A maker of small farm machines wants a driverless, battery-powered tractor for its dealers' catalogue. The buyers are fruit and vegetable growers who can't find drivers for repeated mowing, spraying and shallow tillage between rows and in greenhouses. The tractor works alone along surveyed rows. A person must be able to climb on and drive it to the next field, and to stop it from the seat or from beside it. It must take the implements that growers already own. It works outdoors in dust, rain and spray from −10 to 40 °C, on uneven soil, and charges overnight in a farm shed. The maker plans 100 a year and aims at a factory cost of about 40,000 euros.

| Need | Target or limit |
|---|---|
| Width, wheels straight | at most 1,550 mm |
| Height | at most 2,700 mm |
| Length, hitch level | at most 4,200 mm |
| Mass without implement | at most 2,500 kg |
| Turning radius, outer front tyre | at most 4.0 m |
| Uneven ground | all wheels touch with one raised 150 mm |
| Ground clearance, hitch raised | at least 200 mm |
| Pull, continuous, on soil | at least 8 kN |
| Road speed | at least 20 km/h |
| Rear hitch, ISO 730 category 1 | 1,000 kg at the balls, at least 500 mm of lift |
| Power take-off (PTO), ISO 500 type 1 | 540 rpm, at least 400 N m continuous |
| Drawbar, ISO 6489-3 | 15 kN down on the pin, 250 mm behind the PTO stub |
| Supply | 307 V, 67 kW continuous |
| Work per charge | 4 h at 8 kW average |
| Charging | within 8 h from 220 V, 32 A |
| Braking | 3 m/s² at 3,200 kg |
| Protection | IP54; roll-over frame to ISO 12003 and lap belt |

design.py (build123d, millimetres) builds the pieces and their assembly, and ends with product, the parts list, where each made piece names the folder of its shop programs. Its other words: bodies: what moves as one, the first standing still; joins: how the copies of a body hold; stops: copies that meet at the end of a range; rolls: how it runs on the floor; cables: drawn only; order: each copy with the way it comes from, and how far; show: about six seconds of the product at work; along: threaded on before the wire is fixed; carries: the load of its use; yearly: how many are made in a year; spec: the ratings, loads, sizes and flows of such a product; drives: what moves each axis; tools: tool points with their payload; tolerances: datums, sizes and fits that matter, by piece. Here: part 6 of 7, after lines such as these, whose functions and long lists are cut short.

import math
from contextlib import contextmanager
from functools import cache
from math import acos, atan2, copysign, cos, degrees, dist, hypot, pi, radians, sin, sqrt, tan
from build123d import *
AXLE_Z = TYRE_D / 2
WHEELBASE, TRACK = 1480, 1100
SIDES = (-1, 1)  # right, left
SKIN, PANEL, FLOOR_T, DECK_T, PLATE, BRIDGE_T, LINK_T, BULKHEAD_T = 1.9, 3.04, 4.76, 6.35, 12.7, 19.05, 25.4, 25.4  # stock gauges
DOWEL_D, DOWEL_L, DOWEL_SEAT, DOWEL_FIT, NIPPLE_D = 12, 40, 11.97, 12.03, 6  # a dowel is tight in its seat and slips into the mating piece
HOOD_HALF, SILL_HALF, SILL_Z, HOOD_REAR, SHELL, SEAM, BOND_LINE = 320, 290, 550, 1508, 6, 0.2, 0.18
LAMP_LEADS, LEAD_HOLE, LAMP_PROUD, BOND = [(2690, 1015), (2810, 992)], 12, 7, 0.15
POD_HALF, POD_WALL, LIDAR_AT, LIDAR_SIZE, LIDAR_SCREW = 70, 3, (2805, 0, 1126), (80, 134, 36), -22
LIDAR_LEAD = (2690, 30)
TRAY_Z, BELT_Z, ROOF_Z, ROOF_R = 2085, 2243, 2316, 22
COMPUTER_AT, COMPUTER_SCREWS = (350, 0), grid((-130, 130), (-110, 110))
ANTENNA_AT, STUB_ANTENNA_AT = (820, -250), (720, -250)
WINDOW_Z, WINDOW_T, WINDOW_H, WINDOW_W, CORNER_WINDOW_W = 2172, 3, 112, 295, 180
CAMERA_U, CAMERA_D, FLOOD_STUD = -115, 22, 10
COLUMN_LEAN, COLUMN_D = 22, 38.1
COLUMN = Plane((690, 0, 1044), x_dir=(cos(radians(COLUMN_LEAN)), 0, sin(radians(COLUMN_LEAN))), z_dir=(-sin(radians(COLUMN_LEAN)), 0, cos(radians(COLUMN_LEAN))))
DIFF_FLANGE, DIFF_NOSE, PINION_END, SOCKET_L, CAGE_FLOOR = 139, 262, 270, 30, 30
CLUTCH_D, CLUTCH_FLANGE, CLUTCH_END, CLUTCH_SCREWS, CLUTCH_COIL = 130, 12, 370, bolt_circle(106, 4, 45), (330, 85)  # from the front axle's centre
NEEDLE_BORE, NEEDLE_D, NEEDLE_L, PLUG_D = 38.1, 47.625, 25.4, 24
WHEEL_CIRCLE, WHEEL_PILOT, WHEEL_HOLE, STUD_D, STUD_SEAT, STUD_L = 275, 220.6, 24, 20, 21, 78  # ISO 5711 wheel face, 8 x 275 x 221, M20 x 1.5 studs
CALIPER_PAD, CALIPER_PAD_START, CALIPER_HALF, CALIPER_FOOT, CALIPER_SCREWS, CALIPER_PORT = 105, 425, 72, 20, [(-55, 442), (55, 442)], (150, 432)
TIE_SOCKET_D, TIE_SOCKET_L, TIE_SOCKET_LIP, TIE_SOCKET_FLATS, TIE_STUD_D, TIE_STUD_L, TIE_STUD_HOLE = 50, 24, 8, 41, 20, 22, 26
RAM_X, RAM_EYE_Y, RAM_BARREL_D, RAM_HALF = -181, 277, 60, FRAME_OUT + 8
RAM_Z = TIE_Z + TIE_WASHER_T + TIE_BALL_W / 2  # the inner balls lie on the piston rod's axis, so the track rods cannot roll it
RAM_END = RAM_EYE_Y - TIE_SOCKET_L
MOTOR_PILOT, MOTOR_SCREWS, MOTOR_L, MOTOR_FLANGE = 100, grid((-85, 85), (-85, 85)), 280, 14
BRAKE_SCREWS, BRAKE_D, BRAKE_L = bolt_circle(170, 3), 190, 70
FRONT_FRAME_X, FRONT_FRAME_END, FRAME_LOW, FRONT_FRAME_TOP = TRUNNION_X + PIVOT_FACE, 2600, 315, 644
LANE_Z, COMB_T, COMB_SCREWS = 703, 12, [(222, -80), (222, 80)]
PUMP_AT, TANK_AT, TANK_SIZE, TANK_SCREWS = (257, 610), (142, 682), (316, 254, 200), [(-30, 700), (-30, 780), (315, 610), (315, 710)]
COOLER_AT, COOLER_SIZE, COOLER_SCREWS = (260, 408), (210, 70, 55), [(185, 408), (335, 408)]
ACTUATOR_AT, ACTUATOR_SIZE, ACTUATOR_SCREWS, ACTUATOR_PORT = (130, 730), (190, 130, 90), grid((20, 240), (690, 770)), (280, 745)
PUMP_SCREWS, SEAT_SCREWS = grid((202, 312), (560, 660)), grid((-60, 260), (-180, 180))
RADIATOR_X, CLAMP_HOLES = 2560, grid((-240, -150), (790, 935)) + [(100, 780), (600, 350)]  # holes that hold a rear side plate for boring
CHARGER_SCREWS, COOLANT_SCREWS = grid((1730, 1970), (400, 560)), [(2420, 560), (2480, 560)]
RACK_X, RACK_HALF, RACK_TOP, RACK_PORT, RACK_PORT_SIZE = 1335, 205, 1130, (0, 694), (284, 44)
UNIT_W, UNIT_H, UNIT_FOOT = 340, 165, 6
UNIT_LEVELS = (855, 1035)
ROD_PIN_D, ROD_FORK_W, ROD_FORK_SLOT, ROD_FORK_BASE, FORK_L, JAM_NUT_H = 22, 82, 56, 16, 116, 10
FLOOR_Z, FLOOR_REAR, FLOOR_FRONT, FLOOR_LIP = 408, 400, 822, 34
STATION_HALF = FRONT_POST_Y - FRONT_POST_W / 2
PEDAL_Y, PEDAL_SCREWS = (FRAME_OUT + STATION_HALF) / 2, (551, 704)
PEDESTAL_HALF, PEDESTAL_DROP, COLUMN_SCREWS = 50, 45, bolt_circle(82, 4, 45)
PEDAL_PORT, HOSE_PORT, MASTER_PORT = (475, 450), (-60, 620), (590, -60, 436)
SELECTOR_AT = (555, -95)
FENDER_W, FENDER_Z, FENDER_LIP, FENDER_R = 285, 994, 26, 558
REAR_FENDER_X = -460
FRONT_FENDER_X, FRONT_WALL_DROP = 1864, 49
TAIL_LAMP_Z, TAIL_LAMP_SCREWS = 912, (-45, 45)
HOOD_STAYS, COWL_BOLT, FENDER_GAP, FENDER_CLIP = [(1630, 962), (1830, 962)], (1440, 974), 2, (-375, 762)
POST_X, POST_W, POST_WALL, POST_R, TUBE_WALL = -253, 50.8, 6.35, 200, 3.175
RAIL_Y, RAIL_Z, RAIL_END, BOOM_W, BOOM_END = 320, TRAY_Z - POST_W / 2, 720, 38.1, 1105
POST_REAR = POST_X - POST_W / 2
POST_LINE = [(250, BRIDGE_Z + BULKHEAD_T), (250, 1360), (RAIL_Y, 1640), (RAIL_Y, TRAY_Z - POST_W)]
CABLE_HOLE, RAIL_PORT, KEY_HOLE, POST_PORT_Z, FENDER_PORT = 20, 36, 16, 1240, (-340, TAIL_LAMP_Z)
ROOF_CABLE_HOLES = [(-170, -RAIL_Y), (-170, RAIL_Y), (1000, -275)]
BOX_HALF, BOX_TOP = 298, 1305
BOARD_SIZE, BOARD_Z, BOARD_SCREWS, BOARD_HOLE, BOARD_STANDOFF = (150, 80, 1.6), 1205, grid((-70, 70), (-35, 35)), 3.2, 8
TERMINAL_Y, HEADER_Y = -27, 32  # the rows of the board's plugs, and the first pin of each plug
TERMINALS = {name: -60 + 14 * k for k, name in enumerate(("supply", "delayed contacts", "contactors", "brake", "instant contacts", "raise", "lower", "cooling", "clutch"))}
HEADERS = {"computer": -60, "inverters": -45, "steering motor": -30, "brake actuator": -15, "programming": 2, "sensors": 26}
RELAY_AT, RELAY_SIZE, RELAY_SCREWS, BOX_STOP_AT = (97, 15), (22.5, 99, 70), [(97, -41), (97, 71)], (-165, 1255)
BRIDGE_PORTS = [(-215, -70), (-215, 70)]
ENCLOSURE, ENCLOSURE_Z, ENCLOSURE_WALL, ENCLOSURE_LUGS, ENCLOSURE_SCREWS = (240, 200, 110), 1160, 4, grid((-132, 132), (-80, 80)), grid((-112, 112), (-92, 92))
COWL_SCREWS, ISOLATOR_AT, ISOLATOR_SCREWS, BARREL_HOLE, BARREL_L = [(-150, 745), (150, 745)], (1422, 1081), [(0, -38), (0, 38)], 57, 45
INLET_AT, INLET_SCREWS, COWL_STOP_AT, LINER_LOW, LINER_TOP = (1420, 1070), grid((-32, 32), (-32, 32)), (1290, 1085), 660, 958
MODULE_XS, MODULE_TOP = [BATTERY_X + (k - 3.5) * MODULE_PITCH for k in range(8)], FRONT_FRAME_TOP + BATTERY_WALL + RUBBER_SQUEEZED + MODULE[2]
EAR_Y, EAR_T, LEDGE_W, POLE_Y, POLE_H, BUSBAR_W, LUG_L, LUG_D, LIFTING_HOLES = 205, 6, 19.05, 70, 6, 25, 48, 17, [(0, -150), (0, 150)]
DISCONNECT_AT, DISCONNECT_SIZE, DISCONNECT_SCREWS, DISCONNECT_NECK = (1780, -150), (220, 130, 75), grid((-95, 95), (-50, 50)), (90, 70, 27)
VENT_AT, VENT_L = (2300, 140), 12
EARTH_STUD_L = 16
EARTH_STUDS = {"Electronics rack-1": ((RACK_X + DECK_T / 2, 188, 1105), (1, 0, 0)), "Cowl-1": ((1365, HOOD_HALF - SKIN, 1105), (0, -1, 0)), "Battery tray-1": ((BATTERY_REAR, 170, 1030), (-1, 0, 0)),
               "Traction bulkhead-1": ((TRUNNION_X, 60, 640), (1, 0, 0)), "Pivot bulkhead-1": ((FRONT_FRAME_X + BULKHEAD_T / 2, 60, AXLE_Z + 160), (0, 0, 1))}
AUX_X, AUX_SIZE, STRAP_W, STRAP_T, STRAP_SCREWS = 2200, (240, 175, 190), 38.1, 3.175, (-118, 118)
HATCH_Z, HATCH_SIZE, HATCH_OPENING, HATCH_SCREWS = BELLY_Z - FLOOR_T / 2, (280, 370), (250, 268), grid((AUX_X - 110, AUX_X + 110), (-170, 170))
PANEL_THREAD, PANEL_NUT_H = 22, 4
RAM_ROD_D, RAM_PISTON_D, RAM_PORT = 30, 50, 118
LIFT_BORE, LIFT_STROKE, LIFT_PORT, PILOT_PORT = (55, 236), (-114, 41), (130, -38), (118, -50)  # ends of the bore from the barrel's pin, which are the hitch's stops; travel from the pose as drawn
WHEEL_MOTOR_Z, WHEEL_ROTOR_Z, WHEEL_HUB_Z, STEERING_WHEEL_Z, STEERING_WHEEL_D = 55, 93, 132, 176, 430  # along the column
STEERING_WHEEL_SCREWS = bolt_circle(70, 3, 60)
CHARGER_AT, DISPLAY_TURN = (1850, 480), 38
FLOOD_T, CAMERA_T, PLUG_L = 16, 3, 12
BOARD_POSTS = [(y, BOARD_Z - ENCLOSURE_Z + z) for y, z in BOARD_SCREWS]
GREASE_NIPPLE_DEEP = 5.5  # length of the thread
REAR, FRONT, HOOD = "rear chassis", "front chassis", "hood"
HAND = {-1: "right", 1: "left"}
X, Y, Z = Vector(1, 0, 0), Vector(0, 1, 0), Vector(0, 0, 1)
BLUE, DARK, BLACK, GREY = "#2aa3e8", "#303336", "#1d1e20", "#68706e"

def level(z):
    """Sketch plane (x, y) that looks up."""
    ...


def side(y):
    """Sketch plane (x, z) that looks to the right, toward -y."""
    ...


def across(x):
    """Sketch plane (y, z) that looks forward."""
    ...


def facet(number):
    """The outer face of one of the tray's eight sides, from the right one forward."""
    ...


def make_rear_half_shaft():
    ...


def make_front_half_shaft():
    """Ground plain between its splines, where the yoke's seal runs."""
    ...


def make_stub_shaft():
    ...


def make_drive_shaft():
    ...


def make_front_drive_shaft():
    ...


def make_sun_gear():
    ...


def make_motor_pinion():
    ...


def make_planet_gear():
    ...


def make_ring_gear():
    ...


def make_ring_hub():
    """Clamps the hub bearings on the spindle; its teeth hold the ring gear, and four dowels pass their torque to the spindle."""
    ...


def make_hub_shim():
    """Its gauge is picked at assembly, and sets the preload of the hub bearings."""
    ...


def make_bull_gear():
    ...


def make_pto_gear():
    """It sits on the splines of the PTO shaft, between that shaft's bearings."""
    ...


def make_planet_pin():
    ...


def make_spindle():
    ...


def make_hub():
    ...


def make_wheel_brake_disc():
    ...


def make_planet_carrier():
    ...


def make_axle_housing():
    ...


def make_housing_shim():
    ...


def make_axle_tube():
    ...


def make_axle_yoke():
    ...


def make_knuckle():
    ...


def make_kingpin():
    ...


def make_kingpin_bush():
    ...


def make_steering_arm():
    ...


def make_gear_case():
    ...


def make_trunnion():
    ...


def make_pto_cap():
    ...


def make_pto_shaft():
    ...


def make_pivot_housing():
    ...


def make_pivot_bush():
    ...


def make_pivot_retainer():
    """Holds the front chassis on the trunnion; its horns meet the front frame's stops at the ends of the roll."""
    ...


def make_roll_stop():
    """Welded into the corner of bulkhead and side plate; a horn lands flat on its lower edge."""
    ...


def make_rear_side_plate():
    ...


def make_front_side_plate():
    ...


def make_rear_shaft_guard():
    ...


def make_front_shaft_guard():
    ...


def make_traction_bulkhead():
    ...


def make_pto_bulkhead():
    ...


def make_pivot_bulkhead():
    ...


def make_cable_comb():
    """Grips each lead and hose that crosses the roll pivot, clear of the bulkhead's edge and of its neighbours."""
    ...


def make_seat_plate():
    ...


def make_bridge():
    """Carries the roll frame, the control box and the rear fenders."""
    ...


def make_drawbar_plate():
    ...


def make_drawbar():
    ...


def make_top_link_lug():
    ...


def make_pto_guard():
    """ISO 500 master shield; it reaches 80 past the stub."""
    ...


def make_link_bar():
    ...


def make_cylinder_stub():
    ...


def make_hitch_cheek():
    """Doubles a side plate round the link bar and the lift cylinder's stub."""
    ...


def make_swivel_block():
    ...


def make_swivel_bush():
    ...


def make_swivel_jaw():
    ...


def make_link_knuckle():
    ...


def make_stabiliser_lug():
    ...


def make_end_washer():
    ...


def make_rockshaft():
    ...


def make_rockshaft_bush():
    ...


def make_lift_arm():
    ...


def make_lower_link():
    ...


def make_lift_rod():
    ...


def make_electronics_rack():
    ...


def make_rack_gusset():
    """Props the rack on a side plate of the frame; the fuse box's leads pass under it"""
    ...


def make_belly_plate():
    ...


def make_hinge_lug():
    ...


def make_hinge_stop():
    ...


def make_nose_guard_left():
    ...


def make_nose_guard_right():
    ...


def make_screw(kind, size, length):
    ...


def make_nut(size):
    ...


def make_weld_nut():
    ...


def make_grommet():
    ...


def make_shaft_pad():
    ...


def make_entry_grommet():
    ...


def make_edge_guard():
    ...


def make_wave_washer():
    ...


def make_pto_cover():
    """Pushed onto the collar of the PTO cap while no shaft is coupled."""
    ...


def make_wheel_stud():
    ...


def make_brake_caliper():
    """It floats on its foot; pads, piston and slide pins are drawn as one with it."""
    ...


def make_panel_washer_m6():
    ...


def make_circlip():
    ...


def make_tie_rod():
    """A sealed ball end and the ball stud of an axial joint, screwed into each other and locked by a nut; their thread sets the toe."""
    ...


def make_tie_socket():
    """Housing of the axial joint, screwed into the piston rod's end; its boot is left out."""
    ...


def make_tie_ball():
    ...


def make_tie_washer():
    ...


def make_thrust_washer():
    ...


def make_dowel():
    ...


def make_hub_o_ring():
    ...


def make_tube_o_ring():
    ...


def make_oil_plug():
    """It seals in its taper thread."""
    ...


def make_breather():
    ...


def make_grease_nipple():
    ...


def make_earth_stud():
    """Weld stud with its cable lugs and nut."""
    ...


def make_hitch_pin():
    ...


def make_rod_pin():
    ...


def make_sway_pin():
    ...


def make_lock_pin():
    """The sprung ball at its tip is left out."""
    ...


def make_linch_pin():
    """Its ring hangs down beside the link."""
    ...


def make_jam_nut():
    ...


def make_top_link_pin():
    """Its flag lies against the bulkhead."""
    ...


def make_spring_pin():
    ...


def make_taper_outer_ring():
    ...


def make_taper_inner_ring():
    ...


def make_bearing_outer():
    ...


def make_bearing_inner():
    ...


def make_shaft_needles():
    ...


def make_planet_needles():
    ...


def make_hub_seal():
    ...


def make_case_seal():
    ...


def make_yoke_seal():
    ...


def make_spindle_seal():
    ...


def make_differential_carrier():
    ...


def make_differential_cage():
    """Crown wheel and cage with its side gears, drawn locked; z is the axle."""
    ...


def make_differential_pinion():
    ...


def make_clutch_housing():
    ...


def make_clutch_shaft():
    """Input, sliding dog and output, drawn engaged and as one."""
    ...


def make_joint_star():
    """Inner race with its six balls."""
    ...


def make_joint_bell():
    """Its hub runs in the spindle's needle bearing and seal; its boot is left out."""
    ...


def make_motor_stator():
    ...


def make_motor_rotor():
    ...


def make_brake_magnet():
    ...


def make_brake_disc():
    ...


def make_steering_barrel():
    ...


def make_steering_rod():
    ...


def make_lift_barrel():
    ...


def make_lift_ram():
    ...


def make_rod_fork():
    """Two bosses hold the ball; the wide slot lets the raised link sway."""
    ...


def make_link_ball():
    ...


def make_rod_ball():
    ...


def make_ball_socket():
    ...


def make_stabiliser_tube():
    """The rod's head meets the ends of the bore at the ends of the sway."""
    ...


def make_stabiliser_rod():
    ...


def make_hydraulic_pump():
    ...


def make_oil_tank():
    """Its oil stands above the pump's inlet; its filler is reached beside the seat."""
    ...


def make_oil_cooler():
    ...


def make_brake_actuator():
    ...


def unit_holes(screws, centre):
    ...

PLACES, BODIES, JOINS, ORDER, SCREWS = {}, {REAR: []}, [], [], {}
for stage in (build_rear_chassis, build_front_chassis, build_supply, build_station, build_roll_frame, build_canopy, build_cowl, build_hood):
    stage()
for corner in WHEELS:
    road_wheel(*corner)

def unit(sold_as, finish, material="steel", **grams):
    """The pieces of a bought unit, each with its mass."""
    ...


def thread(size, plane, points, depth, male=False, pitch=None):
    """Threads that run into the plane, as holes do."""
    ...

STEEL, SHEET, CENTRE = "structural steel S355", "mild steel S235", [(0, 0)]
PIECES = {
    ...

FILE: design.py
    **unit("detent pin 14 x 52 with ring", "zinc steel", Lock_pin=90),
    **unit("linch pin 11 x 45", "zinc steel", Linch_pin=60),
    **unit("hardened clevis pin 22 x 82 with 6 mm cross hole", "zinc steel", Rod_pin=275),
    **unit("hardened clevis pin 24 x 91 with 6 mm cross hole", "zinc steel", Sway_pin=360),
    **unit("hardened clevis pin 24 x 55 with 6 mm cross hole", "zinc steel", Hitch_pin=230),
    **unit("top link pin, category 1, 19 x 91, with flag", "zinc steel", Top_link_pin=230),
    **unit("spring pin ISO8752 6 x 50", "zinc steel", "spring steel", Spring_pin=7),
    **unit("external circlip DIN471 22 x 1.2", "blackened steel", "spring steel", Circlip=2),
    **unit("adjustable track rod 93 to 103 with a sealed, PTFE-lined ball end, bore 20, and a booted axial ball joint M20 x 1.5, 30 degrees each way, 50 kN", "zinc steel", Tie_rod=520, Tie_ball=100, Tie_socket=350),
    **unit("taper screw plug DIN906 M24x1.5", "zinc steel", Oil_plug=35),
    **unit("gearbox breather plug M24x1.5, taper thread", "brass", "brass", Breather=70),
    **unit("grease nipple M6, DIN 71412 A, straight", "zinc steel", Grease_nipple=3),
    **unit("earthing weld stud M6 x 16 with nut", "zinc steel", Earth_stud=10),
    **unit("large washer ISO7093 M6", "blackened steel", Panel_washer_M6=3),
    **unit("large washer 8.4 x 24 x 2 with bonded EPDM face", "blackened steel", Panel_washer_M8=6),
    **unit("push-in cable grommet, 20 hole, 16 bore", "black rubber", "rubber EPDM", Grommet=2),
    **unit("self-adhesive rubber buffer 18 x 5", "black rubber", "rubber NBR", Shaft_pad=2),
    **unit("rubber buffer sleeve 31 x 44 x 16", "black rubber", "rubber EPDM", Hood_buffer=14),
    **unit("EPDM edge trim 18 x 6, 800 long, left", "black rubber", "rubber EPDM", Hood_seal_left=100),
    **unit("EPDM edge trim 18 x 6, 800 long, right", "black rubber", "rubber EPDM", Hood_seal_right=100),
    **unit("self-adhesive EPDM strip 18 x 2, 1000 long", "black rubber", "rubber EPDM", Cowl_trim=42),
    **unit("push-in membrane grommet for several cables, 63 hole", "black rubber", "rubber EPDM", Entry_grommet=25),
    **unit("edge guard grommet strip for 6 mm plate, 620 long", "black rubber", "rubber EPDM", Edge_guard=16),
    **unit("die-cast enclosure IP66 240 x 200 x 110 with lugs and two 63 entries", "aluminium", "aluminium", Enclosure=1650),
    **unit("enclosure lid 240 x 200 with its gasket", "aluminium", "aluminium", Enclosure_lid=520),
    **unit("weld nut DIN929 M8", "steel", Weld_nut=5),
    **unit("round nut M22 x 1.5", "zinc steel", Panel_nut=7),
    **unit("LFP battery module 38.4 V 135 Ah, 270 A, 405 A for 30 s, with M8 poles, lifting threads, protection board and thermistors", "#9aa4ad plastic", "aluminium", Battery_module=42000),
    **unit("insulated cable lug 70 mm2, M8", "#e8641b plastic", "copper", Cable_lug=55),
    **unit("battery disconnect unit 400 V, IP67 on its flange gasket, with 250 A fuse, service plug, two contactors, precharge and battery manager", BLACK + " paint", "aluminium", Battery_disconnect=3800),
    **unit("battery box vent M22 x 1.5, IP67 on its O-ring, with breathing membrane and 4 kPa relief valve", BLACK + " plastic", "PA6-GF30 V0", Battery_vent=20),
    **unit("battery isolator switch 12 V 250 A, two-hole flange", "zinc steel", "zinc", Isolator_body=420, Isolator_handle=40),
    **unit("two-channel safety relay 12 V with cross-fault detection, instant and 3 s delayed contacts 10 A", "#e8c51b plastic", "PA6", Safety_relay=200),
    **unit("lead-acid battery 12 V 60 Ah with 125 A terminal fuse", BLACK + " plastic", "PP", Auxiliary_battery=16000),
    **unit("liquid-cooled motor inverter 400 V 250 A with safe torque off", "aluminium", "aluminium", Inverter=8500),
    **unit("junction box 400 V 250 A with a fuse for each outlet and an insulation monitor", "aluminium", "aluminium", Junction_box=8000),
    **unit("DC/DC converter 307 V to 13.8 V 1500 W with fuse box and main relay", "aluminium", "aluminium", Converter=5000),
    **unit("liquid-cooled on-board charger 220 V 6.6 kW", "aluminium", "aluminium", Charger=9000),
    **unit("charge inlet GB/T 20234.2, 250 V 32 A", BLACK + " plastic", "PA6-GF30 V0", Charge_inlet=300),
    **unit("radiator 340 x 380 with header tank, pressure cap and fan 12 V 120 W", BLACK + " paint", "aluminium", Radiator=6500),
    **unit("coolant pump 12 V 60 W", BLACK + " plastic", "PPS-GF40", Coolant_pump=1100),
    **unit("autonomy computer 12 V 90 W with satellite and inertial receiver, modem and lamp outputs", "aluminium", "aluminium", Computer=6000),
    **unit("RTK satellite antenna 160", "white plastic", "ASA", Antenna=550),
    **unit("panel camera M22, 12 V 2 W", BLACK + " paint", "aluminium", Camera=45),
    **unit("solid-state lidar 12 V 12 W", "#2f5f58 plastic", "aluminium", Lidar=650),
    **unit("touch display 10 inch 12 V 15 W on its arm", DARK + " plastic", "aluminium", Display=2200),
    **unit("LED flood lamp 12 V 18 W", "#dfe6e4 plastic", "aluminium", Flood_lamp=260),
    **unit("LED work lamp 12 V 18 W on its stalk", DARK + " plastic", "aluminium", Work_lamp=450),
    **unit("LED tail lamp 12 V 4 W with M6 inserts", "#e2452c plastic", "acrylic", Tail_lamp=220),
    **unit("LED marker lamp 12 V 4 W with M6 inserts", "#dfe6e4 plastic", "acrylic", Marker_lamp=220),
    **unit("LED indicator, left, 12 V 3 W", "#f08a1c plastic", "PC", Indicator_left=80),
    **unit("LED indicator, right, 12 V 3 W", "#f08a1c plastic", "PC", Indicator_right=80),
    **unit("LED headlamp, left, 12 V 15 W", "#dfe6e4 plastic", "PC", Headlamp_left=120),

    **unit("LED headlamp, right, 12 V 15 W", "#dfe6e4 plastic", "PC", Headlamp_right=120),
    **unit("emergency stop button 22, 40 head, 2 NC, 24 V 10 A", "red plastic", "PA6", Stop_button=60),
    **unit("key switch 22, 24 V 10 A", "chrome", "zinc", Key_switch=80),
    **unit("rotary lamp switch 22, 24 V 10 A", BLACK + " plastic", "PA6", Lamp_switch=40),
    **unit("CAN gauge 76, 12 V 1 W, M22 stud", BLACK + " plastic", "PC", Gauge=90),
    **unit("CAN keypad with eight keys, 12 V 1 W, M22 stud", GREY + " plastic", "PA6", Keypad=110),
    **unit("stub antenna for the modem, M22", BLACK + " plastic", "ASA", Stub_antenna=50),
    **unit("Hall-effect joystick 22 for direction and hitch, 5 V", BLACK + " plastic", "PA6", Selector=70),
    "Tie washer": {"bought": "ISO7089 M20"},
    "Jam nut": {"bought": "ISO4035 M20"},
    **{name: {"bought": standard} for name, standard in SCREWS.items()},
}
for name, finish in (("Steering rod", "chrome"), ("Lift ram", "chrome"), ("Steering rotor", BLACK + " paint"), ("Isolator handle", "red plastic"), ("Button screw M10x70", "zinc steel"), ("Button screw M6x12", "zinc steel")):
    PIECES[name]["finish"] = finish
for name in ("Circlip", "Wave washer"):
    PIECES[name]["flexible"] = True
THREADS = {
    "Motor stator": thread(8, level(MOTOR_L), BRAKE_SCREWS, 24),
    "Differential carrier": thread(10, across(DIFF_NOSE), CLUTCH_SCREWS, 16),
    "Wheel stud": thread(STUD_D, level(STUD_L), CENTRE, 45, True, 1.5),
    "Wheel nut": thread(STUD_D, Plane.XY, CENTRE, -24, pitch=1.5),
    **dict.fromkeys(("Oil plug", "Breather"), thread(PLUG_D, Plane.XY, CENTRE, PLUG_L, True)),
    "Grease nipple": thread(NIPPLE_D, Plane.XY, CENTRE, GREASE_NIPPLE_DEEP, True),
    "Enclosure": thread(4, level(ENCLOSURE[2]), ENCLOSURE_SCREWS, 12) + thread(3, level(ENCLOSURE_WALL + BOARD_STANDOFF), BOARD_POSTS + RELAY_SCREWS, 7),
    "Tie socket": thread(TIE_STUD_D, level(-TIE_SOCKET_L), CENTRE, TIE_STUD_L, True, 1.5),
    "Steering rod": [t for way in SIDES for t in thread(TIE_STUD_D, level(way * RAM_END), CENTRE, way * TIE_STUD_HOLE, pitch=1.5)],
    "Rod fork": thread(20, across(FORK_L), CENTRE, -55, True),
    "Hydraulic pump": thread(8, Plane.XY, unit_holes(PUMP_SCREWS, PUMP_AT), -18),
    "Oil cooler": thread(8, Plane.XY, unit_holes(COOLER_SCREWS, COOLER_AT), -18),
    "Battery module": thread(8, level(POLE_H), [(0, way * POLE_Y) for way in SIDES], 14) + thread(10, Plane.XY, LIFTING_HOLES, 18),
    "Battery disconnect": thread(6, Plane.XY, DISCONNECT_SCREWS, -12),
    "Battery vent": thread(PANEL_THREAD, Plane.XY, CENTRE, VENT_L, True, 1.5),
    "Charger": thread(8, Plane.XY, unit_holes(CHARGER_SCREWS, CHARGER_AT), -18),
    "Coolant pump": thread(8, Plane.XY, [(-30, 0), (30, 0)], -18),
    "Steering unit": thread(10, level(-PEDESTAL_DROP - DECK_T), COLUMN_SCREWS, 18),
    "Steering rotor": thread(8, level(WHEEL_HUB_Z), STEERING_WHEEL_SCREWS, 18),
    "Weld nut": thread(8, Plane.XY, CENTRE, -6.5),
    "Panel nut": thread(PANEL_THREAD, Plane.XY, CENTRE, -PANEL_NUT_H, pitch=1.5),
    **dict.fromkeys(("Stop button", "Key switch", "Lamp switch", "Gauge", "Keypad", "Selector", "Camera", "Stub antenna"), thread(PANEL_THREAD, Plane.XY, CENTRE, 32, True, 1.5)),
    **dict.fromkeys(("Tail lamp", "Marker lamp"), thread(6, Plane.XY, [(y, 0) for y in TAIL_LAMP_SCREWS], -14)),
    "Flood lamp": thread(FLOOD_STUD, Plane.XY, CENTRE, 22, True),
    "Work lamp": thread(8, side(0), CENTRE, 16),
    "Antenna": thread(16, Plane.XY, CENTRE, 28, True),
    "Lidar": [t for way in SIDES for t in thread(6, side(way * LIDAR_SIZE[1] / 2), [(LIDAR_SCREW, 0)], -way * 12)],
    "Computer": thread(6, Plane.XY, COMPUTER_SCREWS, -14),
}
for name, threads in THREADS.items():
    PIECES[name]["threads"] = threads


def cable(diameter, *corners, finish="black rubber", last=None, bends=1):
    """A cable or hose along corners, each bent to 4 diameters where there is room. last: the body that carries its end and so many bends, if it is no chassis."""
    points = [Vector(corner) for corner in corners]
    legs = [b - a for a, b in zip(points, points[1:])]
    wanted = [0, *(4 * diameter * tan(radians(a.get_angle(b) / 2)) for a, b in zip(legs, legs[1:])), 0]
    room = [min(1, (leg.length - 2) / (a + b or 1)) for leg, a, b in zip(legs, wanted, wanted[1:])]
    stops = [(points[0], legs[0])]
    for k in range(1, len(legs)):
        setback = wanted[k] * min(room[k - 1], room[k])
        stops += [(points[k] - legs[k - 1].normalized() * setback, legs[k - 1]), (points[k] + legs[k].normalized() * setback, legs[k])]
    through = [[FRONT if p.X > FRONT_FRAME_X and p.Z < BOX_TOP else REAR, p, way.normalized()] for p, way in [*stops, (points[-1], legs[-1])]]
    for stop in through[-2 * bends:] if last else ():
        stop[0] = last
    return {"d": diameter, "finish": finish, "through": through}


def power(diameter, *corners):
    return cable(diameter, *corners, finish="#e8641b rubber")


def stud_lead(metal):
    at, way = (Vector(v) for v in EARTH_STUDS[metal])
    return [at + way * EARTH_STUD_L, at + way * (EARTH_STUD_L + 30)]


def earth(start, metal):
    return cable(5, *start, *stud_lead(metal)[::-1], finish="#8fb31d rubber")


def plug(box, depth, way, out):
    """From a socket of a unit on the rack, outward to |y| = out."""
    x, z = RACK_X + box[0] * (DECK_T / 2 + depth), UNIT_LEVELS[box[1]]
    return [(x, way * (UNIT_W / 2 - 20), z), (x, way * out, z)]


def lane(y, start, end):
    """Rearward through the rack's port, in a slack bow over the roll pivot, through the comb and along the tunnel."""
    return [(start, y, PORT_Z), (1130, y, PORT_Z), (985, y, SLACK_Z), (830, y, LANE_Z), (end, y, LANE_Z)]


def from_fuse_box(x, y, end):
    out = copysign(275, y)
    return [(x, copysign(140, y), 985), (x, out, 985), (x, out, PORT_Z), *lane(y, x, end)]


def from_board(y, name, pin=2):
    """From a plug of the board, or from the safety relay, down through an entry of the enclosure and a port of the bridge."""
    x, floor = BRIDGE_PORTS[0][0], POST_REAR + ENCLOSURE_WALL + BOARD_STANDOFF
    if name == "relay":
        start = [(x, RELAY_AT[0] - RELAY_SIZE[0] / 2, ENCLOSURE_Z + pin), (x, y, ENCLOSURE_Z + pin)]
    else:
        u, z = (TERMINALS[name], BOARD_Z + TERMINAL_Y) if name in TERMINALS else (HEADERS[name], BOARD_Z + HEADER_Y)
        start = [(floor + BOARD_SIZE[2], u + pin, z), (x, u + pin, z)]
    return [*start, (x, y, 1095), (x, y, 940)]


def under_seat(y, name, end=230, pin=2):
    return [*from_board(y, name, pin), (-135, y, 905), (-128, y, SEAT_LANE_Z), (end, y, SEAT_LANE_Z)]


def behind(piece, number=0, u=0, reach=20):
    """From the back of a part in a panel."""
    return [Plane(PLACES[piece][number]).from_local_coords((u, 0, -z)) for z in (32, 32 + reach)]


def on_column(*points):
    return [COLUMN.from_local_coords(point) for point in points]


def to_post(y):
    """Outward between the bridge and the board's enclosure."""
    return [(BRIDGE_PORTS[0][0], y, 1015), (BRIDGE_PORTS[0][0], copysign(150, y), 1015)]


def up_the_post(way, ahead=13):
    """From the control box through a rear post and its rail to the computer; in the post it keeps to a corner, beside the sleeves."""
    (foot, _), knee, shoulder, _ = POST_LINE
    hole_x, y = ROOF_CABLE_HOLES[0][0], way * RAIL_Y
    return [(POST_X, way * 150, POST_PORT_Z - 3), (POST_X, way * (foot + 6), POST_PORT_Z - 3), (POST_X + ahead, way * (knee[0] + 13), knee[1]), (POST_X + ahead, y + way * 13, shoulder[1]),
            (POST_X + ahead, y + way * 13, 1880), (POST_X - 2, y, 1980), (POST_X - 2, y, RAIL_Z), (hole_x + 2, y, RAIL_Z),
            (hole_x + 2, y, 2135), (100, way * 80, 2135), (COMPUTER_AT[0] - 150, way * 80, 2135)]


def from_computer(target, approach):
    """From the computer's top to a part in the canopy."""
    start = Vector(*COMPUTER_AT, TRAY_Z + SHELL + 85) + Vector(approach.X - COMPUTER_AT[0], approach.Y).normalized() * 110
    return cable(4, start, start + Z * 45, approach, target)


def over_battery(y):
    return [(1400, y, UNIT_LEVELS[1] + UNIT_H / 2), (1400, y, 1150), (1480, y, 1150), (1580, y, 1110), (2545, y, 1110)]


def into_hood(y, *end):
    """Down to the hood's hinge, round a loop that pays out as the hood opens, and up behind the grille."""
    return cable(4, *over_battery(y), (2645, y, 1060), (2645, y, 490), (2700, y, 490), (2700, y, 640), (2735, y, 720), *end, last=HOOD, bends=len(end))


PORT_Z, SLACK_Z, SEAT_LANE_Z, LOW_LANE_Z, RAM_LANE_Z, UNIT_BOTTOM = 686, 650, 795, 618, 630, UNIT_LEVELS[0] - UNIT_H / 2
LUG_Z, SENSE_Z, NECK_HALF = MODULE_TOP + POLE_H + LUG_D / 2 - 0.5, MODULE_TOP + 11, DISCONNECT_NECK[0] / 2
ACTUATOR_REAR, ACTUATOR_FRONT = (ACTUATOR_AT[0] + way * ACTUATOR_SIZE[0] / 2 for way in SIDES)
TRACTION_INVERTER, PTO_INVERTER, JUNCTION, CONVERTER = (-1, 0), (-1, 1), (1, 0), (1, 1)
CABLES = [
    # In the battery box: the pack's two ends and the chain of sense leads, to the disconnect unit
    *[power(16, (MODULE_XS[k], -POLE_Y - LUG_L, LUG_Z), (MODULE_XS[k], -170, LUG_Z), (DISCONNECT_AT[0] + way * NECK_HALF, -170, LUG_Z)) for k, way in zip((0, -1), SIDES)],
    *[cable(4, (a + 15, 0, SENSE_Z), (b - 15, 0, SENSE_Z)) for a, b in zip(MODULE_XS, MODULE_XS[1:])],
    cable(4, (MODULE_XS[2], -10, SENSE_Z), (MODULE_XS[2], -35, SENSE_Z), (1880, -35, SENSE_Z), (1880, -135, SENSE_Z), (DISCONNECT_AT[0] + NECK_HALF, -135, SENSE_Z)),
    # 307 V: disconnect unit, inverters, motors, pump, converter, charger
    *[power(16, (DISCONNECT_AT[0] - DISCONNECT_SIZE[0] / 2, y, 1150), (1444, y, 1150), (1444, y, UNIT_BOTTOM + UNIT_H)) for y in (-105, -125)],
    power(18, *plug(JUNCTION, 66, -1, 235), *plug(TRACTION_INVERTER, 66, -1, 235)[::-1]),
    power(18, *plug(JUNCTION, 32, 1, 245), *plug(PTO_INVERTER, 32, 1, 245)[::-1]),
    power(22, *plug(TRACTION_INVERTER, 66, 1, 221), (1305, 242, PORT_Z), *lane(100, 1305, 655), (570, 102, 642), (512, 102, 642)),
    power(22, *plug(PTO_INVERTER, 66, -1, 230), (1272, -220, PORT_Z), *lane(70, 1272, 320), (210, 105, 745), (90, 105, 745)),
    power(12, (1375, 48, UNIT_BOTTOM), *lane(48, 1375, 311), (293, 48, 672.4)),
    power(10, *plug(JUNCTION, 32, -1, 194), *plug(CONVERTER, 32, -1, 194)[::-1]),
    power(10, (1440, 115, UNIT_BOTTOM), (1440, 115, 750), (1480, 115, 700), (1480, 100, LOW_LANE_Z), (1615, 100, LOW_LANE_Z), (1665, 100, 560), (1705, 100, 560)),
    power(12, (INLET_AT[0], 275, INLET_AT[1]), (INLET_AT[0], 225, INLET_AT[1]), (1500, 190, 950), (1500, 70, LOW_LANE_Z), (1615, 70, LOW_LANE_Z), (1665, 70, 560), (1705, 70, 560)),
    # Contactor coils and battery manager, resolvers and the steering sensor
    cable(6, (DISCONNECT_AT[0] - DISCONNECT_SIZE[0] / 2, -150, 1150), (1480, -150, 1150), (1444, -60, 1050), (1444, -60, UNIT_BOTTOM + UNIT_H)),
    cable(6, *plug(TRACTION_INVERTER, 32, -1, 180), (1300, -180, PORT_Z), *lane(-84, 1300, 660), (590, -86, 654), (512, -86, 654)),
    cable(6, *plug(PTO_INVERTER, 66, 1, 185), (1232, 185, PORT_Z), *lane(-42, 1232, 120)),
    cable(4, (1420, -30, UNIT_BOTTOM), (1420, -30, RAM_Z), (WHEELBASE + RAM_X + RAM_BARREL_D / 2, -30, RAM_Z)),
    # 12 V: battery through the isolator, and its return to the converter; fused feeds to the board, the canopy, the steering motor and the brake actuator; key switch
    cable(12, *plug(CONVERTER, 66, -1, 190), *[(ISOLATOR_AT[0] - 14, y - HOOD_HALF + BARREL_L, ISOLATOR_AT[1]) for y in (40, 0)]),
    cable(12, *[(ISOLATOR_AT[0] + 14, y - HOOD_HALF + BARREL_L, ISOLATOR_AT[1]) for y in (0, 50)], (1495, -190, 950), (1495, -55, LOW_LANE_Z), (AUX_X - 95, -55, LOW_LANE_Z), (AUX_X - 95, -55, HATCH_Z + AUX_SIZE[2] + 18)),
    cable(12, *plug(CONVERTER, 66, 1, 205), (1482, 170, 950), (1482, 50, 800), (1482, 55, LOW_LANE_Z), (AUX_X - 95, 55, LOW_LANE_Z), (AUX_X - 95, 55, HATCH_Z + AUX_SIZE[2] + 18)),
    cable(12, *from_fuse_box(1385, -55, 325), *under_seat(-57, "supply")[::-1]),
    cable(8, *from_fuse_box(1405, -70, 325), *under_seat(-69, "supply")[:2:-1], *to_post(-69), *up_the_post(-1)),
    cable(8, *from_fuse_box(1368, -30, 730), (730, -30, 770), *on_column((72, -20, -170), (72, 0, -55), (44, 0, -30), (COLUMN_D / 2, 0, -30))),
    cable(8, *from_fuse_box(1385, 129, 325), *[(x, y, ACTUATOR_PORT[1] - 3) for x, y in ((ACTUATOR_PORT[0], 90), (ACTUATOR_PORT[0], 200), (ACTUATOR_FRONT, 200))]),
    cable(4, *from_fuse_box(1354, -19, 738), (738, -19, 760), (790, -25, 850), (790, -62, 928), *behind("Key switch", reach=16)[::-1]),
    # Stop loop: the safety relay's two sets of contacts, its 0 V lead, and its two channels through the buttons on both sides of the control box, on console and cowl
    *[cable(4, *from_board(0, name)[:2], *from_board(60, "relay", pin)[1::-1]) for name, pin in (("delayed contacts", 34), ("instant contacts", 26))],
    cable(4, from_board(0, "supply", 0)[0], *[(BRIDGE_PORTS[0][0] + 12, y, BOARD_Z + TERMINAL_Y) for y in (TERMINALS["supply"], RELAY_AT[0] - RELAY_SIZE[0] / 2)]),
    cable(4, *from_board(46, "relay", 10)[:3], *to_post(46), (BOX_STOP_AT[0], 190, 1100), *behind("Stop button", 1, reach=60)[::-1]),
    cable(4, *behind("Stop button", 1, 9, 30), *[(BOX_STOP_AT[0] + 9, y, BOX_STOP_AT[1] + 27) for y in (200, -200)], *behind("Stop button", 2, 9, 30)[::-1]),
    cable(4, *under_seat(61, "relay"), (325, 10, LANE_Z), (646, 10, LANE_Z), *behind("Stop button", 0, -9, 88)[::-1]),
    cable(4, *behind("Stop button", 0, 4, 16), (630, -62, 860), (630, 36, 800), (630, 36, LANE_Z), *lane(118, 1215, 700)[::-1], (COWL_STOP_AT[0], 262, 720), *behind("Stop button", 3, reach=26)[::-1]),
    # From the board: CAN and enable to computer, steering motor and brake actuator; valves, parking brake, front clutch, seat, joystick; work lamp
    cable(6, *from_board(75, "computer")[:3], *to_post(75), *up_the_post(1)),
    cable(4, *under_seat(68, "steering motor"), (325, 22, LANE_Z), (650, 22, LANE_Z), (640, 22, 900), *on_column((-64, 0, -20), (-COLUMN_D / 2, 0, -20))),
    cable(4, *under_seat(86, "brake actuator"), *[(x, y, ACTUATOR_PORT[1] + 5) for x, y in ((ACTUATOR_PORT[0], 110), (ACTUATOR_PORT[0], 215), (ACTUATOR_FRONT, 215))]),
    cable(8, *under_seat(-79, "raise", 120, 9), (200, -86, SEAT_LANE_Z), (290, -86, SEAT_LANE_Z), (290, -86, 680)),
    cable(6, *under_seat(54, "brake"), (325, 32, LANE_Z), (380, 32, LANE_Z), (380, 32, 679.5)),
    cable(4, *under_seat(-47, "clutch"), *lane(-3, 0, 325)[:1:-1], *[(WHEELBASE - CLUTCH_COIL[0], 0, AXLE_Z + CLUTCH_COIL[1] + z) for z in (65, 0)]),
    cable(4, *from_board(50, "sensors", 18), (-140, 40, 915), (-93, 40, 915)),
    cable(4, *under_seat(-86, "sensors", 110, 8), (260, -98, SEAT_LANE_Z), (330, SELECTOR_AT[1], 700), (SELECTOR_AT[0] - 11, SELECTOR_AT[1], 700)),
    cable(4, (-330, -330, TAIL_LAMP_Z), (-400, -300, 950), (-400, 18 - STATION_HALF, 950)),
    # In the console, on the steering motor's CAN plugs: keypad, gauges, lamp switch
    cable(4, *behind("Keypad"), (655, -10, 975), *on_column((-58, -6, -12), (-18, -6, -12))),
    *[cable(4, *behind("Gauge", way < 0), *on_column((170, way * 6, -80), (75, way * 8, -45), (45, way * 8, -28), (17.3, way * 8, -28))) for way in SIDES],
    cable(4, *behind("Lamp switch"), *behind("Gauge", 1, 6, 30)[::-1]),
    # Under the hood: fan, coolant pump, lidar
    cable(6, *over_battery(0), (2610, 0, 1070), (2610, 0, 984)),
    cable(6, (1440, -75, UNIT_BOTTOM), (1440, -75, 632), (2450, -75, 632), (2450, -75, 593)),
    into_hood(LIDAR_LEAD[1], (*LIDAR_LEAD, 1040), (*LIDAR_LEAD, 1134), (LIDAR_AT[0] - LIDAR_SIZE[0] / 2, LIDAR_LEAD[1], 1134)),
    # Canopy: cameras, flood lamps, antennas, display
    *[from_computer(*(facet(k).from_local_coords((0 if k % 2 else CAMERA_U, 0, z)) for z in (WINDOW_T - 32, -70))) for k in range(8)],
    *[from_computer(*(facet(k).from_local_coords((0, 0, z)) for z in (WINDOW_T - 22, -70))) for k in range(0, 8, 2)],
    from_computer(Vector(*ANTENNA_AT, ROOF_Z - 28), Vector(*ANTENNA_AT, BELT_Z)),
    from_computer(*behind("Stub antenna", reach=40)),
    from_computer(Vector(*ROOF_CABLE_HOLES[2], 1942), Vector(*ROOF_CABLE_HOLES[2], WINDOW_Z)),
    # Earth: inlet, cowl and battery box to the rack, and the strap over the roll pivot
    earth([(INLET_AT[0], 275, INLET_AT[1] + 18), (INLET_AT[0], 240, INLET_AT[1] + 18)], "Electronics rack-1"),
    earth(stud_lead("Cowl-1"), "Electronics rack-1"),
    earth(stud_lead("Battery tray-1"), "Electronics rack-1"),
    earth(stud_lead("Traction bulkhead-1"), "Pivot bulkhead-1"),
    # Oil: the return passes the cooler on its way to the tank. Brake fluid: pedal to actuator
    *[cable(20, (x, -108, PUMP_AT[1] - 70), (x, -108, COOLER_AT[1] + COOLER_SIZE[1] / 2)) for x in (225, 290)],
    cable(8, *[(MASTER_PORT[0] - x, PEDAL_Y + MASTER_PORT[1], MASTER_PORT[2]) for x in (0, 40)], (510, 164, 422), (320, 164, 422), (320, 200, 690), (ACTUATOR_FRONT, 200, 690)),
    # Coolant: radiator, pump, charger, inverters, PTO motor, oil cooler, traction motor, radiator
    cable(16, (RADIATOR_X + 5, -35, FRONT_FRAME_TOP), (RADIATOR_X + 5, -35, 560), (2492, -35, 560)),
    cable(16, (2450, -20, 560), (2450, 65, 560), (2340, 20, LOW_LANE_Z), (2105, 20, LOW_LANE_Z), (2035, 50, 560), (1995, 50, 560)),
    cable(16, (1705, 50, 560), (1665, 50, 560), (1605, 20, LOW_LANE_Z), (1490, 20, LOW_LANE_Z), (1400, 0, PORT_Z), (1265, 0, PORT_Z), (1265, 0, UNIT_BOTTOM)),
    cable(16, (1265, 0, UNIT_BOTTOM + UNIT_H), (1265, 0, UNIT_LEVELS[1] - UNIT_H / 2)),
    cable(16, (1238, -140, 985), (1238, -197, 985), (1238, -197, PORT_Z), *lane(-124, 1190, 330), (240, -125, 750), (170, -112, 750), (90, -112, 750)),
    cable(16, (90, -112, 722), (166, -124, 722), (166, -124, COOLER_AT[1] + COOLER_SIZE[1] / 2)),
    cable(16, (352, -124, COOLER_AT[1] + COOLER_SIZE[1] / 2), (352, -124, 645), (442, -112, 645)),
    cable(16, (512, -111, 632), (570, -111, 632), (655, -103, LANE_Z), (830, -103, LANE_Z), (1110, -92, RAM_LANE_Z), (2505, -92, RAM_LANE_Z), (RADIATOR_X - 15, -92, 660)),
]
for way in SIDES:
    lift_port = Plane(PLACES["Lift barrel"][way > 0])
    unit_port = lambda u, y: [COLUMN.from_local_coords((u, y, -PEDESTAL_DROP - DECK_T - z)) for z in (110, 145)]
    feed_y, ram_y, lamp_y, marker_y = -21 + 9 * way, 21 + 9 * way, way * (STATION_HALF + FENDER_W / 2), way * (HOOD_HALF + FENDER_GAP + FENDER_W / 2)
    CABLES += [
        # Oil: valve block to steering unit, steering unit to cylinder, valve block to lift cylinder
        cable(12, *unit_port(-20, feed_y), (715, feed_y, 780), (715, feed_y, LANE_Z), (325, feed_y, LANE_Z), (222 - 13 * way, feed_y, 730), (222 - 13 * way, -106, 730), (222 - 13 * way, -106, 680)),
        cable(12, *unit_port(-20, ram_y), (692, ram_y, 780), (692, ram_y, LANE_Z), (830, ram_y, LANE_Z), (1110, way * RAM_PORT, RAM_LANE_Z), (1210, way * RAM_PORT, RAM_Z), (WHEELBASE + RAM_X - 27, way * RAM_PORT, RAM_Z)),
        cable(12, *([(182, -85, 625), (140, -85, 625), (140, 100, 625)] if way > 0 else [(182, -100, 612)]), (HOSE_PORT[0], way * 100, HOSE_PORT[1]), (HOSE_PORT[0], way * 205, HOSE_PORT[1]),
              *[lift_port.from_local_coords((LIFT_PORT[0] + x, LIFT_PORT[1], 0)) for x in (100, 0)], last=HAND[way] + " lift barrel"),
        # Pilot oil from the lowering valve opens the load-holding valve
        cable(8, *([(182, -85, 646), (140, -85, 646), (140, 100, 646)] if way > 0 else [(182, -106, 637)]), *[(HOSE_PORT[0] + 8, way * y, HOSE_PORT[1] + 17) for y in (100, 222)],
              *[lift_port.from_local_coords((PILOT_PORT[0], PILOT_PORT[1] - y, 0)) for y in (40, 0)], last=HAND[way] + " lift barrel"),
        # Brake fluid: actuator to caliper; the right line crosses the frame ahead of the PTO motor
        cable(8, *([(ACTUATOR_REAR, 225, 685), (-5, 225, 685)] if way > 0 else [(ACTUATOR_REAR, 200, 675), (-10, 200, 675), (-48, 200, 606), (-48, 112, 606), (150, 112, 606), (150, -112, 606), (-48, -112, 606), (-48, -215, 606), (-48, -270, 545)]),
              (0, way * 320, 545), (0, way * 385, 545), *[(0, way * (CALIPER_PORT[1] - y), AXLE_Z + CALIPER_PORT[0]) for y in (32, 0)]),
        # Pedal, tail lamp, marker lamp, indicator, headlamp
        cable(4, *under_seat(way * 91, "sensors", 100, 4 + way), (270, way * 108, SEAT_LANE_Z), (338, way * 108, 760), (338, way * 108, PEDAL_PORT[1]), (PEDAL_PORT[0], way * 108, PEDAL_PORT[1]), (PEDAL_PORT[0], way * 180, PEDAL_PORT[1]),
              (490, way * PEDAL_Y, FLOOR_Z + 3), (538.5, way * PEDAL_Y, FLOOR_Z + 3)),
        cable(4, *up_the_post(way, -13)[::-1], *to_post(way * 80)[::-1], (BRIDGE_PORTS[0][0], way * 80, 940), (-118, way * 85, 940), (-118, way * 330, 940), (FENDER_PORT[0], way * 330, TAIL_LAMP_Z), (FENDER_PORT[0], lamp_y, TAIL_LAMP_Z), (REAR_FENDER_X - 1, lamp_y, TAIL_LAMP_Z)),
        cable(4, (1433, way * 85, 1000), (1475, way * 85, 1000), (1512, way * 234, 935), (1550, way * 234, 935), (1550, way * 345, 935), (1800, marker_y, TAIL_LAMP_Z), (FRONT_FENDER_X + 1, marker_y, TAIL_LAMP_Z)),
        *[into_hood(way * lane_y, (x, way * lane_y, z), (x, way * skin_y, z)) for (x, z), lane_y, skin_y in zip(LAMP_LEADS, (70, 55), (241, 145))],
    ]
CABLES.append(cable(4, *under_seat(82, "sensors", pin=14)[:-1], (-100, 118, 740), (-72, 118, 632), (-72, 185, 632), *[lift_port.from_local_coords((255, y, 0)) for y in (-70, -30)], last="left lift barrel"))  # lift sensor

if __name__ == "__main__":
    assembly = Compound(children=[
        *[place * piece for piece in [make_rear_side_plate()] for place in PLACES["Rear side plate"]],  # Rear side plate
        PLACES["Traction bulkhead"][0] * make_traction_bulkhead(),  # Traction bulkhead-1
        PLACES["PTO bulkhead"][0] * make_pto_bulkhead(),  # PTO bulkhead-1
        PLACES["Drawbar plate"][0] * make_drawbar_plate(),  # Drawbar plate-1
        PLACES["Seat plate"][0] * make_seat_plate(),  # Seat plate-1
        PLACES["Bridge"][0] * make_bridge(),  # Bridge-1
        *[place * piece for piece in [make_earth_stud()] for place in PLACES["Earth stud"]],  # Earth stud
        *[place * piece for piece in [make_top_link_lug()] for place in PLACES["Top link lug"]],  # Top link lug
        PLACES["PTO guard"][0] * make_pto_guard(),  # PTO guard-1
        *[place * piece for piece in [make_hitch_cheek()] for place in PLACES["Hitch cheek"]],  # Hitch cheek
        *[place * piece for piece in [make_cylinder_stub()] for place in PLACES["Cylinder stub"]],  # Cylinder stub
        *[place * piece for piece in [make_entry_grommet()] for place in PLACES["Entry grommet"]],  # Entry grommet
        *[place * piece for piece in [make_gear_case()] for place in PLACES["Gear case"]],  # Gear case
        *[place * piece for piece in [make_case_seal()] for place in PLACES["Case seal"]],  # Case seal
        *[place * piece for piece in [make_dowel()] for place in PLACES["Dowel"]],  # Dowel
        *[place * piece for piece in [make_oil_plug()] for place in PLACES["Oil plug"]],  # Oil plug
        *[place * piece for piece in [make_breather()] for place in PLACES["Breather"]],  # Breather
        PLACES["PTO shaft"][0] * make_pto_shaft(),  # PTO shaft-1
        PLACES["PTO gear"][0] * make_pto_gear(),  # PTO gear-1
        *[place * piece for piece in [make_bearing_inner()] for place in PLACES["Bearing inner"]],  # Bearing inner
        *[place * piece for piece in [make_bearing_outer()] for place in PLACES["Bearing outer"]],  # Bearing outer
        *[place * piece for piece in [make_motor_stator()] for place in PLACES["Motor stator"]],  # Motor stator
        *[place * piece for piece in [make_motor_rotor()] for place in PLACES["Motor rotor"]],  # Motor rotor
        *[place * piece for piece in [make_motor_pinion()] for place in PLACES["Motor pinion"]],  # Motor pinion
        *[place * piece for piece in [make_circlip()] for place in PLACES["Circlip"]],  # Circlip
        *[place * piece for piece in [make_screw("Cap screw", 10, 30)] for place in PLACES["Cap screw M10x30"]],  # Cap screw M10x30
        *[place * piece for piece in [make_wave_washer()] for place in PLACES["Wave washer"]],  # Wave washer
        PLACES["PTO cap"][0] * make_pto_cap(),  # PTO cap-1
        *[place * piece for piece in [make_screw("Cap screw", 8, 25)] for place in PLACES["Cap screw M8x25"]],  # Cap screw M8x25
        PLACES["PTO cover"][0] * make_pto_cover(),  # PTO cover-1
        PLACES["Bull gear"][0] * make_bull_gear(),  # Bull gear-1
        PLACES["Brake magnet"][0] * make_brake_magnet(),  # Brake magnet-1
        PLACES["Brake disc"][0] * make_brake_disc(),  # Brake disc-1
        *[place * piece for piece in [make_screw("Cap screw", 8, 90)] for place in PLACES["Cap screw M8x90"]],  # Cap screw M8x90
        *[place * piece for piece in [make_screw("Cap screw", 12, 45)] for place in PLACES["Cap screw M12x45"]],  # Cap screw M12x45
        PLACES["Hydraulic pump"][0] * make_hydraulic_pump(),  # Hydraulic pump-1
        PLACES["Oil cooler"][0] * make_oil_cooler(),  # Oil cooler-1
        PLACES["Brake actuator"][0] * make_brake_actuator(),  # Brake actuator-1
        *[place * piece for piece in [make_screw("Cap screw", 8, 16)] for place in PLACES["Cap screw M8x16"]],  # Cap screw M8x16
        *[place * piece for piece in [make_grommet()] for place in PLACES["Grommet"]],  # Grommet
        PLACES["Oil tank"][0] * make_oil_tank(),  # Oil tank-1
        *[place * piece for piece in [make_axle_housing()] for place in PLACES["Axle housing"]],  # Axle housing
        *[place * piece for piece in [make_differential_carrier()] for place in PLACES["Differential carrier"]],  # Differential carrier
        *[place * piece for piece in [make_differential_cage()] for place in PLACES["Differential cage"]],  # Differential cage
        *[place * piece for piece in [make_differential_pinion()] for place in PLACES["Differential pinion"]],  # Differential pinion
        *[place * piece for piece in [make_housing_shim()] for place in PLACES["Housing shim"]],  # Housing shim
        PLACES["Drive shaft"][0] * make_drive_shaft(),  # Drive shaft-1
        *[place * piece for piece in [make_shaft_pad()] for place in PLACES["Shaft pad"]],  # Shaft pad
        PLACES["Trunnion"][0] * make_trunnion(),  # Trunnion-1
        *[place * piece for piece in [make_screw("Cap screw", 16, 45)] for place in PLACES["Cap screw M16x45"]],  # Cap screw M16x45
        *[place * piece for piece in [make_axle_tube()] for place in PLACES["Axle tube"]],  # Axle tube
        *[place * piece for piece in [make_tube_o_ring()] for place in PLACES["Tube O ring"]],  # Tube O ring
        *[place * piece for piece in [make_screw("Cap screw", 16, 50)] for place in PLACES["Cap screw M16x50"]],  # Cap screw M16x50
        *[place * piece for piece in [make_spindle()] for place in PLACES["Spindle"]],  # Spindle
        *[place * piece for piece in [make_screw("Cap screw", 12, 35)] for place in PLACES["Cap screw M12x35"]],  # Cap screw M12x35
        *[place * piece for piece in [make_hub()] for place in PLACES["Hub"]],  # Hub
        *[place * piece for piece in [make_taper_outer_ring()] for place in PLACES["Taper outer ring"]],  # Taper outer ring
        *[place * piece for piece in [make_taper_inner_ring()] for place in PLACES["Taper inner ring"]],  # Taper inner ring
        *[place * piece for piece in [make_hub_seal()] for place in PLACES["Hub seal"]],  # Hub seal
        *[place * piece for piece in [make_wheel_stud()] for place in PLACES["Wheel stud"]],  # Wheel stud
        *[place * piece for piece in [make_wheel_brake_disc()] for place in PLACES["Wheel brake disc"]],  # Wheel brake disc
        *[place * piece for piece in [make_brake_caliper()] for place in PLACES["Brake caliper"]],  # Brake caliper
        *[place * piece for piece in [make_screw("Cap screw", 16, 40)] for place in PLACES["Cap screw M16x40"]],  # Cap screw M16x40
        *[place * piece for piece in [make_hub_shim()] for place in PLACES["Hub shim"]],  # Hub shim
        *[place * piece for piece in [make_ring_hub()] for place in PLACES["Ring hub"]],  # Ring hub
        *[place * piece for piece in [make_ring_gear()] for place in PLACES["Ring gear"]],  # Ring gear
        *[place * piece for piece in [make_screw("Cap screw", 10, 35)] for place in PLACES["Cap screw M10x35"]],  # Cap screw M10x35
        *[place * piece for piece in [make_rear_half_shaft()] for place in PLACES["Rear half shaft"]],  # Rear half shaft
        *[place * piece for piece in [make_thrust_washer()] for place in PLACES["Thrust washer"]],  # Thrust washer
        *[place * piece for piece in [make_sun_gear()] for place in PLACES["Sun gear"]],  # Sun gear
        *[place * piece for piece in [make_hub_o_ring()] for place in PLACES["Hub O ring"]],  # Hub O ring
        *[place * piece for piece in [make_planet_carrier()] for place in PLACES["Planet carrier"]],  # Planet carrier

        *[place * piece for piece in [make_planet_gear()] for place in PLACES["Planet gear"]],  # Planet gear
        *[place * piece for piece in [make_planet_needles()] for place in PLACES["Planet needles"]],  # Planet needles
        *[place * piece for piece in [make_planet_pin()] for place in PLACES["Planet pin"]],  # Planet pin
        *[place * piece for piece in [make_screw("Countersunk screw", 10, 40)] for place in PLACES["Countersunk screw M10x40"]],  # Countersunk screw M10x40
        *[place * piece for piece in [make_rockshaft_bush()] for place in PLACES["Rockshaft bush"]],  # Rockshaft bush
        *[place * piece for piece in [make_grease_nipple()] for place in PLACES["Grease nipple"]],  # Grease nipple
        PLACES["Rockshaft"][0] * make_rockshaft(),  # Rockshaft-1
        PLACES["Link bar"][0] * make_link_bar(),  # Link bar-1
        *[place * piece for piece in [make_lift_arm()] for place in PLACES["Lift arm"]],  # Lift arm
        *[place * piece for piece in [make_ball_socket()] for place in PLACES["Ball socket"]],  # Ball socket
        *[place * piece for piece in [make_rod_ball()] for place in PLACES["Rod ball"]],  # Rod ball
        *[place * piece for piece in [make_lift_barrel()] for place in PLACES["Lift barrel"]],  # Lift barrel
        *[place * piece for piece in [make_lift_ram()] for place in PLACES["Lift ram"]],  # Lift ram
        *[place * piece for piece in [make_hitch_pin()] for place in PLACES["Hitch pin"]],  # Hitch pin
        *[place * piece for piece in [make_spring_pin()] for place in PLACES["Spring pin"]],  # Spring pin
        *[place * piece for piece in [make_swivel_block()] for place in PLACES["Swivel block"]],  # Swivel block
        *[place * piece for piece in [make_swivel_jaw()] for place in PLACES["Swivel jaw"]],  # Swivel jaw
        *[place * piece for piece in [make_swivel_bush()] for place in PLACES["Swivel bush"]],  # Swivel bush
        *[place * piece for piece in [make_lower_link()] for place in PLACES["Lower link"]],  # Lower link
        *[place * piece for piece in [make_link_knuckle()] for place in PLACES["Link knuckle"]],  # Link knuckle
        *[place * piece for piece in [make_stabiliser_lug()] for place in PLACES["Stabiliser lug"]],  # Stabiliser lug
        *[place * piece for piece in [make_link_ball()] for place in PLACES["Link ball"]],  # Link ball
        *[place * piece for piece in [make_sway_pin()] for place in PLACES["Sway pin"]],  # Sway pin
        *[place * piece for piece in [make_stabiliser_tube()] for place in PLACES["Stabiliser tube"]],  # Stabiliser tube
        *[place * piece for piece in [make_stabiliser_rod()] for place in PLACES["Stabiliser rod"]],  # Stabiliser rod
        *[place * piece for piece in [make_lock_pin()] for place in PLACES["Lock pin"]],  # Lock pin
        *[place * piece for piece in [make_linch_pin()] for place in PLACES["Linch pin"]],  # Linch pin
        *[place * piece for piece in [make_lift_rod()] for place in PLACES["Lift rod"]],  # Lift rod
        *[place * piece for piece in [make_rod_fork()] for place in PLACES["Rod fork"]],  # Rod fork
        *[place * piece for piece in [make_jam_nut()] for place in PLACES["Jam nut"]],  # Jam nut
        *[place * piece for piece in [make_rod_pin()] for place in PLACES["Rod pin"]],  # Rod pin
        *[place * piece for piece in [make_end_washer()] for place in PLACES["End washer"]],  # End washer
        *[place * piece for piece in [make_screw("Cap screw", 12, 25)] for place in PLACES["Cap screw M12x25"]],  # Cap screw M12x25
        PLACES["Top link pin"][0] * make_top_link_pin(),  # Top link pin-1
        PLACES["Drawbar"][0] * make_drawbar(),  # Drawbar-1
        *[place * piece for piece in [make_screw("Cap screw", 20, 55)] for place in PLACES["Cap screw M20x55"]],  # Cap screw M20x55
        PLACES["Cable comb"][0] * make_cable_comb(),  # Cable comb-1
        *[place * piece for piece in [make_panel_washer_m6()] for place in PLACES["Panel washer M6"]],  # Panel washer M6
        *[place * piece for piece in [make_screw("Button screw", 6, 25)] for place in PLACES["Button screw M6x25"]],  # Button screw M6x25
        *[place * piece for piece in [make_front_side_plate()] for place in PLACES["Front side plate"]],  # Front side plate
        PLACES["Pivot bulkhead"][0] * make_pivot_bulkhead(),  # Pivot bulkhead-1
        *[place * piece for piece in [make_roll_stop()] for place in PLACES["Roll stop"]],  # Roll stop
        PLACES["Electronics rack"][0] * make_electronics_rack(),  # Electronics rack-1
        *[place * piece for piece in [make_rack_gusset()] for place in PLACES["Rack gusset"]],  # Rack gusset
        PLACES["Belly plate"][0] * make_belly_plate(),  # Belly plate-1
        *[place * piece for piece in [make_weld_nut()] for place in PLACES["Weld nut"]],  # Weld nut
        PLACES["Nose guard right"][0] * make_nose_guard_right(),  # Nose guard right-1
        PLACES["Nose guard left"][0] * make_nose_guard_left(),  # Nose guard left-1
        *[place * piece for piece in [make_hinge_lug()] for place in PLACES["Hinge lug"]],  # Hinge lug
        PLACES["Hinge stop"][0] * make_hinge_stop(),  # Hinge stop-1
        *[place * piece for piece in [make_edge_guard()] for place in PLACES["Edge guard"]],  # Edge guard
        PLACES["Pivot housing"][0] * make_pivot_housing(),  # Pivot housing-1
        *[place * piece for piece in [make_pivot_bush()] for place in PLACES["Pivot bush"]],  # Pivot bush
        PLACES["Pivot retainer"][0] * make_pivot_retainer(),  # Pivot retainer-1
        PLACES["Front drive shaft"][0] * make_front_drive_shaft(),  # Front drive shaft-1
        PLACES["Clutch housing"][0] * make_clutch_housing(),  # Clutch housing-1
        PLACES["Clutch shaft"][0] * make_clutch_shaft(),  # Clutch shaft-1
        *[place * piece for piece in [make_screw("Cap screw", 10, 25)] for place in PLACES["Cap screw M10x25"]],  # Cap screw M10x25
        PLACES["Steering barrel"][0] * make_steering_barrel(),  # Steering barrel-1
        PLACES["Steering rod"][0] * make_steering_rod(),  # Steering rod-1
        *[place * piece for piece in [make_screw("Cap screw", 12, 20)] for place in PLACES["Cap screw M12x20"]],  # Cap screw M12x20
        *[place * piece for piece in [make_axle_yoke()] for place in PLACES["Axle yoke"]],  # Axle yoke
        *[place * piece for piece in [make_yoke_seal()] for place in PLACES["Yoke seal"]],  # Yoke seal
        *[place * piece for piece in [make_kingpin_bush()] for place in PLACES["Kingpin bush"]],  # Kingpin bush
        *[place * piece for piece in [make_front_half_shaft()] for place in PLACES["Front half shaft"]],  # Front half shaft
        *[place * piece for piece in [make_joint_star()] for place in PLACES["Joint star"]],  # Joint star
        *[place * piece for piece in [make_joint_bell()] for place in PLACES["Joint bell"]],  # Joint bell
        *[place * piece for piece in [make_knuckle()] for place in PLACES["Knuckle"]],  # Knuckle
        *[place * piece for piece in [make_kingpin()] for place in PLACES["Kingpin"]],  # Kingpin
        *[place * piece for piece in [make_steering_arm()] for place in PLACES["Steering arm"]],  # Steering arm
        *[place * piece for piece in [make_tie_washer()] for place in PLACES["Tie washer"]],  # Tie washer
        *[place * piece for piece in [make_tie_rod()] for place in PLACES["Tie rod"]],  # Tie rod
        *[place * piece for piece in [make_tie_ball()] for place in PLACES["Tie ball"]],  # Tie ball
        *[place * piece for piece in [make_tie_socket()] for place in PLACES["Tie socket"]],  # Tie socket
        *[place * piece for piece in [make_screw("Cap screw", 20, 80)] for place in PLACES["Cap screw M20x80"]],  # Cap screw M20x80
        *[place * piece for piece in [make_nut(20)] for place in PLACES["Nut M20"]],  # Nut M20
        *[place * piece for piece in [make_shaft_needles()] for place in PLACES["Shaft needles"]],  # Shaft needles
        *[place * piece for piece in [make_spindle_seal()] for place in PLACES["Spindle seal"]],  # Spindle seal
        *[place * piece for piece in [make_stub_shaft()] for place in PLACES["Stub shaft"]],  # Stub shaft
        PLACES["Rear shaft guard"][0] * make_rear_shaft_guard(),  # Rear shaft guard-1
        *[place * piece for piece in [make_screw("Button screw", 8, 16)] for place in PLACES["Button screw M8x16"]],  # Button screw M8x16
        PLACES["Front shaft guard"][0] * make_front_shaft_guard(),  # Front shaft guard-1
